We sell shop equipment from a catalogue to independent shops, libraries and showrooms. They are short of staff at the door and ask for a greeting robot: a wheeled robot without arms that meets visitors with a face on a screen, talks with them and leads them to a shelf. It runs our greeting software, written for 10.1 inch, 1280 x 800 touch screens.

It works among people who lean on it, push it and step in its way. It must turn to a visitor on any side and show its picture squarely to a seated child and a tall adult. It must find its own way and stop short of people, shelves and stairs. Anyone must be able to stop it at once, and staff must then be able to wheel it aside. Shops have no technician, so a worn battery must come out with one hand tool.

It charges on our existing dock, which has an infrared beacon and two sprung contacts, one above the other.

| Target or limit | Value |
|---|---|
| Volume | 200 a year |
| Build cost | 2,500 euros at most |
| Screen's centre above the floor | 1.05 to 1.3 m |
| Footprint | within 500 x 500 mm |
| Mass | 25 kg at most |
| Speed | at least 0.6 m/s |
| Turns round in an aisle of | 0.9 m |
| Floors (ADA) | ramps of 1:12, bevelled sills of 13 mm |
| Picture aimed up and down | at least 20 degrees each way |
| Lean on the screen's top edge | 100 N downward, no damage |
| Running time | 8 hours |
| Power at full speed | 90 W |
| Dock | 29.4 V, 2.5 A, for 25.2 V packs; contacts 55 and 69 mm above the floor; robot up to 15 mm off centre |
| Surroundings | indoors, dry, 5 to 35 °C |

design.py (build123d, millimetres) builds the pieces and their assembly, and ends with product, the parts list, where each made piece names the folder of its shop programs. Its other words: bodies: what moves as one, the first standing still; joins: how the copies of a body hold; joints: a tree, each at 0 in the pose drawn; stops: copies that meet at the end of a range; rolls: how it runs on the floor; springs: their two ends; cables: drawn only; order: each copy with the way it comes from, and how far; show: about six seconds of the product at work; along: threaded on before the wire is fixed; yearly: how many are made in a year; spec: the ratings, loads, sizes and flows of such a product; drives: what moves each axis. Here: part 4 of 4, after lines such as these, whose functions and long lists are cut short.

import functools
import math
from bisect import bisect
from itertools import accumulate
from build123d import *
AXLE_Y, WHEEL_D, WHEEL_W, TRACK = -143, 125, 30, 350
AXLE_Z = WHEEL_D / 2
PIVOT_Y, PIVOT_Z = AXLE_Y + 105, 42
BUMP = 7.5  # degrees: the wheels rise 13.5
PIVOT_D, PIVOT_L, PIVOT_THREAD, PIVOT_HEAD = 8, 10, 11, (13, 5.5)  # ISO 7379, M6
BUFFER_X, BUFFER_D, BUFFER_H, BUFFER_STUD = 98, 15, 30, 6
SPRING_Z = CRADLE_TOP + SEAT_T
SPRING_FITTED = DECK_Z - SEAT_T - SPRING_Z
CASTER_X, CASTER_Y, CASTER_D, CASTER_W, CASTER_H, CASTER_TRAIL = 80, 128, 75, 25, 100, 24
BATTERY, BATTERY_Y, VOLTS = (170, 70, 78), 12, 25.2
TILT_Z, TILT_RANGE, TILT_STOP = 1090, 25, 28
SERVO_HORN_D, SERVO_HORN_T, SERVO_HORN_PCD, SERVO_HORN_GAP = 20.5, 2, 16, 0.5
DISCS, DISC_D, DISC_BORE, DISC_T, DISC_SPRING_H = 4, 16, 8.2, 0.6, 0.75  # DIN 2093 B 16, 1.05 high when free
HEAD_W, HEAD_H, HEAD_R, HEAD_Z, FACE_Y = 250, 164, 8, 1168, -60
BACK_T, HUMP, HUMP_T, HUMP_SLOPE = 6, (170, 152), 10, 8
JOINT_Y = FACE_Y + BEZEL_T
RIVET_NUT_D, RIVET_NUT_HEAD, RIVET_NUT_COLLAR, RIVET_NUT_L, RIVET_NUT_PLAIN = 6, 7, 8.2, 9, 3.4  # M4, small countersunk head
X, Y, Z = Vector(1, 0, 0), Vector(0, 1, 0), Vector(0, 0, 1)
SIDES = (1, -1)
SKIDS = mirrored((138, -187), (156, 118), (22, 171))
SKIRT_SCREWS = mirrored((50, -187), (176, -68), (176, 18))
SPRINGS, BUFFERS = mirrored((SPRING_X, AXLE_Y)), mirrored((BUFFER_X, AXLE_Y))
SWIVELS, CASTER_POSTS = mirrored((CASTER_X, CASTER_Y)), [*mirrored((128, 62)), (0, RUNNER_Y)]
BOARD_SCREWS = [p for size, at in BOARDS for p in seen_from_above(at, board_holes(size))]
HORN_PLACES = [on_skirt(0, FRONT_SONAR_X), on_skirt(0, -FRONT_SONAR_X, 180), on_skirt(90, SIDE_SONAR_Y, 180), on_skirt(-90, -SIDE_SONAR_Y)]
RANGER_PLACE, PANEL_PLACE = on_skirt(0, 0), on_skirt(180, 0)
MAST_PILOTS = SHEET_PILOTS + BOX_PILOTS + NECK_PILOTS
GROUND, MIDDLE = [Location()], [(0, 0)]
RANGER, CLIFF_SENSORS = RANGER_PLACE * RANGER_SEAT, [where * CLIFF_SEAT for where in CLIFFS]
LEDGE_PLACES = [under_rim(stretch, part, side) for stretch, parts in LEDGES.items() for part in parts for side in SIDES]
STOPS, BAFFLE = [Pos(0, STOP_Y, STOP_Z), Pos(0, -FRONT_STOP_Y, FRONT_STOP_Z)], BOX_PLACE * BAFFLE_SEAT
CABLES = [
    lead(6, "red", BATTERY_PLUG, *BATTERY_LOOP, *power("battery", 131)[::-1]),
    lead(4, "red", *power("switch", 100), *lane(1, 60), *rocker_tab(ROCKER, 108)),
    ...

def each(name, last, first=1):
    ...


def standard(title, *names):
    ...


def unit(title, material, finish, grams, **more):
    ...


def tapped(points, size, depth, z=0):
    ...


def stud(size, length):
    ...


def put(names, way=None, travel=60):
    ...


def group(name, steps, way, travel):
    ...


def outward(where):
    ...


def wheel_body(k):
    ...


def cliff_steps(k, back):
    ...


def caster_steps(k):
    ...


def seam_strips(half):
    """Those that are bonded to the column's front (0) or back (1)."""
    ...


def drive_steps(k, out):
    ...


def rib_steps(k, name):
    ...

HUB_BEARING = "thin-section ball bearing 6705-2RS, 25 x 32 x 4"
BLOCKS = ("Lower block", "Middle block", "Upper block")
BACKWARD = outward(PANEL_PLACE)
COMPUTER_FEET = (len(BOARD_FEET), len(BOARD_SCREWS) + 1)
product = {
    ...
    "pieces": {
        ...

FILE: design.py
        "Key": unit("parallel key DIN 6885 A 4 x 4 x 16", "steel", "steel", 2),
        "Wheel washer": unit("large washer 4.3 x 20 x 1.5", "steel", "zinc steel", 4),
        "Thrust washer": unit("bronze thrust washer 8.2 x 16 x 1", "bronze", "bronze", 1),
        "Disc spring": unit("disc spring DIN 2093 B 16 x 8.2 x 0.6, free height 1.05", "spring steel", "blackened steel", 1),
        "Hub bearing outer": unit(HUB_BEARING, "steel", "steel", 5),
        "Hub bearing inner": unit(HUB_BEARING, "steel", "steel", 2),
        "Tilt sensor": unit("magnetic angle sensor module, 12 bit, analogue output, 3.3 V 7 mA", "FR4", "green plastic", 1),
        "Pivot screw": unit("shoulder screw ISO 7379 8 x 10, M6", "steel", "blackened steel", 11, threads=stud(6, PIVOT_THREAD)),
        "Horn screw": unit("shoulder screw 3 x 6, M2", "steel", "stainless steel", 0.7, threads=stud(2, SERVO_HORN_T)),
        "Cheek washer": unit("heavy washer DIN 7349 5.3 x 15 x 2", "steel", "zinc steel", 2.4),
        "Free-wheel switch": unit("snap-in rocker switch 21 x 15, two poles, 30 V 6 A", "plastic", "black plastic", 5),
        "Buffer": unit("rubber buffer 15 x 30 with M4 stud", "rubber", "black rubber", 9, threads=stud(4, BUFFER_STUD)),
        "Seam seal": unit("self-adhesive closed-cell EPDM foam tape 3 x 2", "foam", "black foam", 2),
        "Speaker gasket": unit("self-adhesive closed-cell EPDM foam tape 3 x 3", "foam", "black foam", 1),
        "Stop connector": unit("keyed wire-to-wire connector pair, 8 poles, 3 A, on an adhesive clip", "PA6", "black plastic", 4),
        "Neck connector": unit("keyed wire-to-wire connector pair, 6 poles, 5 A, on an adhesive clip", "PA6", "black plastic", 4),
        "Head plug": unit("moulded USB-C plug of the head's lead", "plastic", "black plastic", 3),
        "Rivet nut": unit("blind rivet nut M4, small countersunk head, grip 0.5 to 2.5", "steel", "zinc steel", 1, set=True,
                          threads=tapped(MIDDLE, 4, RIVET_NUT_PLAIN - RIVET_NUT_L, -RIVET_NUT_PLAIN)),
        "Ring terminal": unit("angled crimp ring terminal M3, 1.5 mm2", "copper", "tin", 1),
        "Deck grommet": unit("rubber grommet 16 x 20, grip 4", "rubber", "black rubber", 2),
        "Bridge grommet": unit("rubber grommet 16 x 20, grip 6", "rubber", "black rubber", 2),
        "Rib grommet": unit("split rubber grommet 16 x 20, grip 2", "rubber", "black rubber", 1),
        "Cable saddle": unit("self-adhesive open wire saddle 16", "PA6", "white plastic", 2),
        **standard("BEARING 6800", "Idler bearing outer", "Idler bearing inner"),
        **standard("MAGNET 6x2", "Tilt magnet"),  # magnetised across
        **standard("SWITCH rocker", "Main switch"),
        **standard("JACK 5.5x2.1", "Charge socket"),
        **standard("ISO4035 M8x1", "Socket nut"),
        **standard("ISO7040 M5", "Cheek nut"),
        **standard("ISO7089 M3", "Contact washer"),
        **standard("DIN137 M3", "Terminal washer"),
        **standard("ISO2338 6x14", "Stop pin"),
        **standard("STANDOFF M3x12", "Board standoff"),
        **standard("CLINCH M4", "Clinch nut"),
        **standard("INSERT M4x6", "Block insert", "Yoke insert"),
        **standard("INSERT M2.5x4", "Bezel insert"),
        **standard("TAPPING 2.2x6.5", "Ranger screw", "Display screw"),
        **standard("TAPPING 2.9x9.5", "Sensor screw", "Speaker screw"),
        **standard("ISO10642 M5x16", "Deck screw"),
        **standard("ISO7380 M3x6", "Cliff screw", "Board screw", "Camera screw", "Idler screw"),
        **standard("ISO7380 M3x8", "Arm screw"),
        **standard("ISO7380 M3x12", "Contact screw"),
        **standard("ISO7380 M3x16", "Terminal screw"),
        **standard("ISO7380 M4x6", "Strap screw", "Tray screw"),
        **standard("ISO7380 M4x8", "Skirt screw", "Front screw", "Yoke screw"),
        **standard("ISO7380 M4x10", "Seat screw", "Motor screw", "Skid screw", "Runner screw", "Housing screw"),
        **standard("ISO7380 M4x12", "Back screw", "Mast screw", "Box screw", "Neck screw"),
        **standard("ISO10642 M4x20", "Clutch screw"),
        **standard("ISO7380 M5x8", "Caster screw"),
        **standard("ISO7380 M6x16", "Bracket screw"),
        **standard("ISO4762 M2.5x6", "Servo screw"),
        **standard("ISO4762 M2.5x8", "Scanner screw", "Head screw"),
        **standard("ISO4762 M4x10", "Wheel screw"),
        **standard("ISO4762 M5x16", "Block screw", "Standoff screw"),
        **standard("ISO4762 M5x65", "Cheek bolt"),
        **standard("ISO4762 M6x12", "Post screw", "Foot screw"),
        **standard("ISO4762 M6x16", "Bridge screw"),
    },
    "bodies": {
        "frame": ["Chassis-1"],
        "cradle": ["Cradle-1", *(f"{name}-{k}" for name in ("Pivot bush", "Buffer", "Spring seat", "Seat screw", "Gearmotor") for k in (1, 2)), *each("Motor screw", 8)],
        "left wheel": wheel_body(1),
        "right wheel": wheel_body(2),
        "left fork": ["Caster fork-1"],
        "left caster": ["Caster wheel-1"],
        "right fork": ["Caster fork-2"],
        "right caster": ["Caster wheel-2"],
        "head": ["Yoke-1", "Servo horn-1", "Clutch hub-1", "Hub bearing inner-1", "Clutch lining-1", "Thrust washer-1", "Clutch sleeve-1", "Clutch screw-1",
                 "Idler pin-1", "Idler bearing inner-1", "Tilt magnet-1", "Bezel-1", "Display-1", "Face camera-1", "Microphone array-1", "Microphone grille-1",
                 "Head back-1", "Display board-1", "Head plug-1", *each("Horn screw", 4), *each("Idler screw", 2), *each("Bezel insert", 6), *each("Yoke insert", 4),
                 *each("Display screw", 4), *each("Head screw", 6), *each("Yoke screw", 4), *each("Disc spring", DISCS)],
    },
    # Machine screws in metal threads get medium threadlocker, or a nylon patch where they clamp ABS, which threadlocker cracks;
    # the cheeks' bolts have locking nuts, and the terminals' screws spring washers.
    "joins": [
        *([name, "Chassis-1", "press"] for name in each("Board standoff", len(BOARD_SCREWS))),
        *([name, "Computer plate-1", "press"] for name in each("Board standoff", *COMPUTER_FEET)),
        *([name, "Cradle-1", "press"] for name in each("Pivot bush", 2)),
        *([name, "Battery strap-1", "glue"] for name in (*each("Battery pad", 2), *each("Cable saddle", 6, 5))),
        ["Cable saddle-7", "Chassis-1", "glue"],
        *([name, "Skirt-1", "glue"] for name in (*each("Sonar horn", 4), "Ranger holder-1", "Dock panel-1")),  # nylon to ABS: toughened two-part epoxy on the lips, both faces abraded
        *([name, "Skirt-1", "glue"] for name in (*each("Side cap", 2), "Seam seal-1")),
        *([name, "Skirt-1", "glue"] for name in each("Rim ledge", len(LEDGE_PLACES))),  # in a jig that stands on the deck's standoffs
        *([f"Sonar-{k}", f"Sonar horn-{k}", "glue"] for k in range(1, 5)),  # a bead of silicone, which is cut to change one
        *([name, "Dock panel-1", "glue"] for name in ("Sonar-5", "Sonar-6", "Docking receiver-1")),
        *([name, "Dock panel-1", "snap"] for name in ("Main switch-1", "Free-wheel switch-1")),
        ["Mast-1", "Mast foot-1", "weld"],  # TIG fillet all round
        *([f"Clinch nut-{k + 1}", f"{('Lower', 'Middle', 'Upper')[k // 2]} rib-1", "press"] for k in range(6)),
        *([name, "Mast-1", "crimp"] for name in each("Rivet nut", len(MAST_PILOTS))),
        *([name, "Mast-1", "glue"] for name in (*each("Cable saddle", 4), "Stop connector-1", "Neck connector-1")),
        *([name, "Speaker box-1", "glue"] for name in ("Baffle-1", "Speaker gasket-1")),
        *([f"{name}-{k + 1}", shell, "glue"] for k, shell in enumerate(("Column front-1", "Column back-1")) for name in BLOCKS),  # in a jig that sets the seam
        *([name, shell, "glue"] for k, shell in enumerate(("Column front-1", "Column back-1")) for name in seam_strips(k)),
        *([f"Block insert-{k + 1}", f"{BLOCKS[k // 2]}-1", "press"] for k in range(6)),  # knurled and melted in
        ["Camera frame-1", "Column front-1", "glue"],
        ["Camera window-1", "Camera frame-1", "glue"],
        ["Stop pod-1", "Column back-1", "glue"],
        ["Front pod-1", "Column front-1", "glue"],
        ["Stop pin-1", "Drive cheek-1", "press"],  # wet with retaining compound, before the bearing goes in
        ["Stop pin-2", "Neck cheek-1", "press"],
        ["Hub bearing outer-1", "Drive cheek-1", "glue"],  # a slip fit with medium-strength retaining compound, which leaves the balls their play
        ["Hub bearing inner-1", "Clutch hub-1", "press"],  # k5, drawn at its nominal size
        ["Idler bearing outer-1", "Neck cheek-1", "press"],
        ["Idler bearing inner-1", "Idler pin-1", "glue"],  # medium-strength retaining compound fills the slip fit, and keeps the ring from creeping
        ["Tilt magnet-1", "Idler pin-1", "glue"],
        ["Tilt sensor-1", "Sensor arm-1", "glue"],
        ["Clutch lining-1", "Clutch hub-1", "glue"],
        *([name, "Bezel-1", "glue"] for name in ("Display-1", "Face camera-1", "Microphone array-1", "Microphone grille-1")),  # thin double-sided tape, left undrawn
        *([name, "Bezel-1", "press"] for name in each("Bezel insert", 6)),  # knurled and melted in
        *([name, "Head back-1", "press"] for name in each("Yoke insert", 4)),  # knurled and melted in
    ],
    "joints": [
        {"name": "suspension", "type": "hinge", "on": "frame", "moves": "cradle", "at": [0, PIVOT_Y, PIVOT_Z], "axis": [-1, 0, 0], "range": [0, BUMP]},
        *({"name": name, "type": "hinge", "on": "cradle", "moves": name, "at": [side * TRACK / 2, AXLE_Y, AXLE_Z], "axis": [1, 0, 0]} for name, side in zip(("left wheel", "right wheel"), SIDES)),
        *(joint for side, (x, y) in zip(("left", "right"), SWIVELS) for joint in (
            {"name": f"{side} swivel", "type": "hinge", "on": "frame", "moves": f"{side} fork", "at": [x, y, CASTER_H - 10], "axis": [0, 0, 1]},
            {"name": f"{side} caster", "type": "hinge", "on": f"{side} fork", "moves": f"{side} caster", "at": [x, y + CASTER_TRAIL, CASTER_D / 2], "axis": [1, 0, 0]})),
        # The range is the controller's; the stop pins meet the yoke at TILT_STOP each way.
        {"name": "head tilt", "type": "hinge", "on": "frame", "moves": "head", "at": [0, 0, TILT_Z], "axis": [1, 0, 0], "range": [-TILT_RANGE, TILT_RANGE]},
    ],
    "stops": [{"joint": "suspension", "at": 0, "between": ["Cradle-1", "Chassis-1"]}, {"joint": "suspension", "at": BUMP, "between": ["Buffer-1", "Deck-1"]}],
    "springs": [{"copy": f"Drive spring-{k + 1}", "from": ["cradle", [x, y, SPRING_Z]], "to": ["frame", [x, y, SPRING_Z + SPRING_FITTED]]} for k, (x, y) in enumerate(SPRINGS)],
    "drives": [
        {"joint": "left wheel", "by": ["Gearmotor-1", "Gearmotor shaft-1"], "rated": 1.5, "peak": 4, "speed": 640},
        {"joint": "right wheel", "by": ["Gearmotor-2", "Gearmotor shaft-2"], "rated": 1.5, "peak": 4, "speed": 640},
        {"joint": "head tilt", "by": ["Tilt servo-1", "Servo horn-1"], "rated": 1, "peak": 1.5, "speed": 60},
    ],
    "rolls": {"along": [0, -1, 0], "wheels": [["left wheel", "Tyre-1"], ["right wheel", "Tyre-2"], ["left caster", "Caster wheel-1"], ["right caster", "Caster wheel-2"]]},
    # Rails:
    #   Battery, 21 to 29.4 V, 9 A at most, behind the pack's 10 A fuse. Dock strips and socket each take an outside charger of 29.4 V and 2.5 A
    #     through a fuse and a diode of their own. The power board's charge switch passes it to the pack only from 0 to 42 C, with the main switch on or off.
    #     On a charger the robot draws ahead of that switch and drops its drive rail; the controller ends the charge at 0.25 A, and starts it again under 28 V.
    #   12 V, 2 A, on the power board behind the main switch and a 3 A fuse: computer, and through it head, scanner, depth camera and speakers.
    #   5 V, 0.5 A, made from the 12 V: controller, sonars, cliff and infrared sensors. 3.3 V, made on the controller board: processor, encoders and tilt sensor.
    #   Drive rail, 7 A: from the battery through two relays in series on the relay board. Each coil runs through the main switch, its own contact of
    #     each stop button and its own enable. The rail is precharged, and read back at each start to prove both relays; dropped, it drains 5 J into a resistor.
    #   Servo rail, 12 V, 2 A: made from the drive rail, so that either stop button cuts all three drives. The controller then waits for a reset.
    # Each gearmotor: its own driver board, limited to 3 A, by a six-core lead that also carries its encoder. Without the drive rail the board's relay
    #   shorts the motor, which holds the robot to 0.03 m/s on a 1:12 ramp. The free-wheel switch opens both motors, so that staff can wheel it.
    #   The controller gathers speed at 0.5 m/s2 and brakes at 4 at most; the casters would lift at 5. It takes a sill of 13 at 0.3 m/s.
    # Tilt servo and tilt sensor: three cores each to the controller, through the neck connector. Stop buttons: four cores each to the stop connector,
    #   whose lower half links their contacts in series, and four from there to the relay board.
    # Six sonars, four cliff sensors, ranger and docking receiver: three-core leads to the controller's inputs.
    #   With 50 ms to react it stops from 0.7 m/s in 100 to 140, and in 190 down a wet 1:12 ramp, inside the ranger's 305.
    #   It reverses at 0.2 m/s and stops in 25 to 50, inside the rear cliff sensors' 84.
    # Scanner, depth camera, speakers and head: leads to the computer. Panel, face camera and microphones: to the display board.
    "cables": CABLES,  # each lead's cores are drawn as one, and most without their keyed plug
    # Service: four tray screws free the battery with its fuse. The column's back opens on the computer and on the plugs of all five leads from the base.
    # With those unplugged, mast, bridge, scanner housing, base top and deck lift off in turn, and the robot stays on its wheels.
    # Each lead is laid into the slotted ribs and open saddles, and plugged, before its cover goes on
    "order": [
        put("Chassis-1"), put(each("Board standoff", len(BOARD_SCREWS)), -Z),
        *(step for k, where in enumerate(CLIFF_SENSORS) for step in cliff_steps(k + 1, outward(where))), put(each("Cliff screw", 8), Z),
        put(each("Caster post", 3), Z), put(each("Bracket screw", 3), -Z), put("Cable saddle-7", Z),
        *group("casters", [put("Caster bracket-1"), *caster_steps(1), *caster_steps(2)], Z, 120), put(each("Bracket screw", 6, 4), Z),
        *group("cradle", [put("Cradle-1"), put([*each("Buffer", 2), *each("Spring seat", 2)], Z), put(each("Seat screw", 2), Z), *drive_steps(1, X), *drive_steps(2, -X)], Z, 150),
        put(each("Block screw", 4), -Z), put(each("Drive spring", 2), Z),
        *group("strap", [put("Battery strap-1"), put(each("Battery pad", 2), -Z, 100), put(each("Cable saddle", 6, 5), Z)], Z, 120), put(each("Strap screw", 2), Z, 120),
        put(["Power board-1", "Relay board-1", "Controller board-1", *each("Driver board", 2)], Z, 120), put(each("Board screw", len(BOARD_SCREWS)), Z, 120),
        put(each("Standoff", 6), Z, 120), put(each("Standoff screw", 6), -Z),
        *group("skirt", [
            put("Skirt-1"), *(put(f"Side cap-{k + 1}", X * side) for k, side in enumerate(SIDES)),
            *(put(f"{name}-{k + 1}", -outward(where), 40) for k, where in enumerate(HORN_PLACES) for name in ("Sonar horn", "Sonar")),
            *group("ranger", [put("Ranger holder-1"), put("Infrared ranger-1", -outward(RANGER)), put(each("Ranger screw", 2), -outward(RANGER))], -outward(RANGER_PLACE), 40),
            *group("dock panel", [put("Dock panel-1"), put([*each("Charge contact", 2), "Main switch-1", "Free-wheel switch-1", "Charge socket-1"], BACKWARD),
                                  put([*each("Contact post", 2), *each("Contact washer", 4)], -BACKWARD), put([*each("Contact screw", 4), "Socket nut-1"], -BACKWARD),
                                  *(put(each(name, 2), -BACKWARD) for name in ("Ring terminal", "Terminal washer", "Terminal screw")),
                                  put(["Sonar-5", "Sonar-6", "Docking receiver-1"], -BACKWARD)], -BACKWARD, 40),
        ], -Z, 180),
        put(each("Skirt screw", len(SKIRT_SCREWS)), -Z), put(each("Skid", len(SKIDS)), -Z), put(each("Skid screw", len(SKIDS)), -Z),
        put("Sill runner-1", -Z), put(each("Runner screw", 2), -Z),
        put(each("Rim ledge", len(LEDGE_PLACES)), Z), put("Seam seal-1", Z),
        *group("deck", [put("Deck-1"), put(each("Deck grommet", 2), Z), put([*each("Bridge post", 4), "Laser scanner-1"], Z), put(each("Spring seat", 4, 3), -Z),
                        put([*each("Post screw", 4), *each("Scanner screw", 4), *each("Seat screw", 4, 3)], -Z)], Z, 60),
        put(each("Deck screw", 6), Z, 90), put("Base top-1", Z, 120), put("Scanner housing-1", Z, 90), put(each("Housing screw", 4), Z, 90),
        *group("bridge", [put("Bridge plate-1"), put(each("Bridge grommet", 2), Z)], Z, 60), put(each("Bridge screw", 4), Z),
        *group("mast", [put("Mast foot-1"), put("Mast-1", Z),
                        *(put([f"Rivet nut-{k + 1}" for k, (_, along) in enumerate(MAST_PILOTS) if along == -way], way) for way in (X, -X, Y, -Y))], Z, 60),
        put(each("Foot screw", 4), Z),
        *rib_steps(0, "Lower rib"), *rib_steps(1, "Middle rib"), *rib_steps(2, "Upper rib"),
        put(["Cable saddle-1", "Cable saddle-3", "Stop connector-1"], X), put(["Cable saddle-2", "Cable saddle-4", "Neck connector-1"], -X),
        *group("camera", [put("Camera bracket-1"), put("Depth camera-1", -Y), put(each("Camera screw", 2), Y)], -Y, 80), put(each("Mast screw", 8, 7), -Y, 80),
        *group("computer plate", [put("Computer plate-1"), put(each("Board standoff", *COMPUTER_FEET), -Y)], Y, 60), put(each("Mast screw", 10, 9), Y),
        put("Computer-1", Y), put(each("Board screw", *COMPUTER_FEET), Y),
        *group("speaker box", [put("Speaker box-1"), put("Baffle-1", -Y), put("Speaker gasket-1", -Y)], -Y, 80), put(each("Box screw", 4), -Y),
        put(each("Speaker", 2), outward(BAFFLE)), put(each("Speaker screw", 8), outward(BAFFLE)),
        put(each("Crush sleeve", 2), X),
        *group("tilt drive", [put("Neck cheek-1"), put(["Idler bearing outer-1", "Idler bearing inner-1"], -X), put("Stop pin-2", -X),
                              put(["Tilt servo-1", "Servo horn-1"], X), put(each("Servo screw", 4), -X)], -X, 80),
        put(each("Cheek washer", 2), -X), put(each("Cheek bolt", 2), -X, 80),
        *group("hub", [put("Drive cheek-1"), put("Stop pin-1", X),
                       *group("hub bearing", [put("Clutch hub-1"), put(["Hub bearing outer-1", "Hub bearing inner-1"], -X)], X, 30), put("Clutch lining-1", X)], X, 60),
        put(each("Horn screw", 4), X), put(each("Cheek washer", 4, 3), X), put(each("Cheek nut", 2), X),
        put("Neck front-1", -Y), put(each("Neck screw", 2), -Y),
        put("Yoke-1", Z, 80), *group("idler", [put("Idler pin-1"), put("Tilt magnet-1", -X)], -X, 60), put(each("Idler screw", 2), -X),
        *group("clutch", [put("Clutch sleeve-1"), *(put(name, -X) for name in each("Disc spring", DISCS)[::-1]), put("Thrust washer-1", -X)], X, 60), put("Clutch screw-1", X),
        *group("tilt sensor", [put("Sensor arm-1"), put("Tilt sensor-1", -X, 30)], Y, 60), put("Arm screw-1", -X),
        put("Neck back-1", Y), put(each("Neck screw", 4, 3), Y),
        *group("head back", [put("Head back-1"), put(each("Yoke insert", 4), Y), put("Display board-1", -Y), put(each("Display screw", 4), -Y)], -Y, 60),
        put(each("Yoke screw", 4), Y), {"put": ["Head plug-1"], "path": [[0, 0, -8], [0, -40, 0]]},
        *group("face", [put("Bezel-1"), put(each("Bezel insert", 6), Y), put(["Display-1", "Face camera-1", "Microphone array-1"], Y), put("Microphone grille-1", -Y)], -Y, 60),
        put(each("Head screw", 6), Y),
        *group("column front", [put("Column front-1"), put([*(f"{name}-1" for name in BLOCKS), *seam_strips(0), "Camera frame-1", "Front pod-1"], Y, 120), put(each("Block insert", 6), Y, 120),
                                put("Camera window-1", -Y), put("Stop button-2", Z), {"put": ["Button nut-2"], "path": [[0, 0, -34], [0, 90, 0]]}], -Y, 100),
        put(each("Front screw", 6), Y, 200),
        *group("column back", [put("Column back-1"), put([*(f"{name}-2" for name in BLOCKS), *seam_strips(1), "Stop pod-1"], -Y, 120), put("Stop button-1", Z),
                               {"put": ["Button nut-1"], "path": [[0, 0, -34], [0, -90, 0]]}], Y, 120),
        put(each("Back screw", 6), Y),
        put("Battery-1", -Z, 120), put("Battery tray-1", -Z), put(each("Tray screw", 4), -Z),
    ],
    "show": [{"move": {"roll": 450}, "seconds": 1.6}, {"move": {"head tilt": -TILT_RANGE}, "seconds": 0.8}, {"move": {"head tilt": TILT_RANGE}, "seconds": 1.2},
             {"move": {"head tilt": -10}, "seconds": 0.9}, {"move": {"roll": 0, "head tilt": 0}, "seconds": 1.6}],
    # 90 W is its draw at full speed. The mean is 32 W: 22 for computer, screen and sensors, and 40 for the drives a quarter of the time.
    # On that, nine tenths of the pack's 328 Wh last 9 hours.
    "spec": {"size": [448, None, 1250], "grams": 20000, "volts": VOLTS, "watts": 90, "run_hours": 8,
             "loads": [{"on": "Head back-1", "newtons": 100, "way": [0, 0, -1], "at": [0, JOINT_Y + BACK_T / 2, HEAD_Z + HEAD_H / 2]}]},  # a visitor leans on the head
}
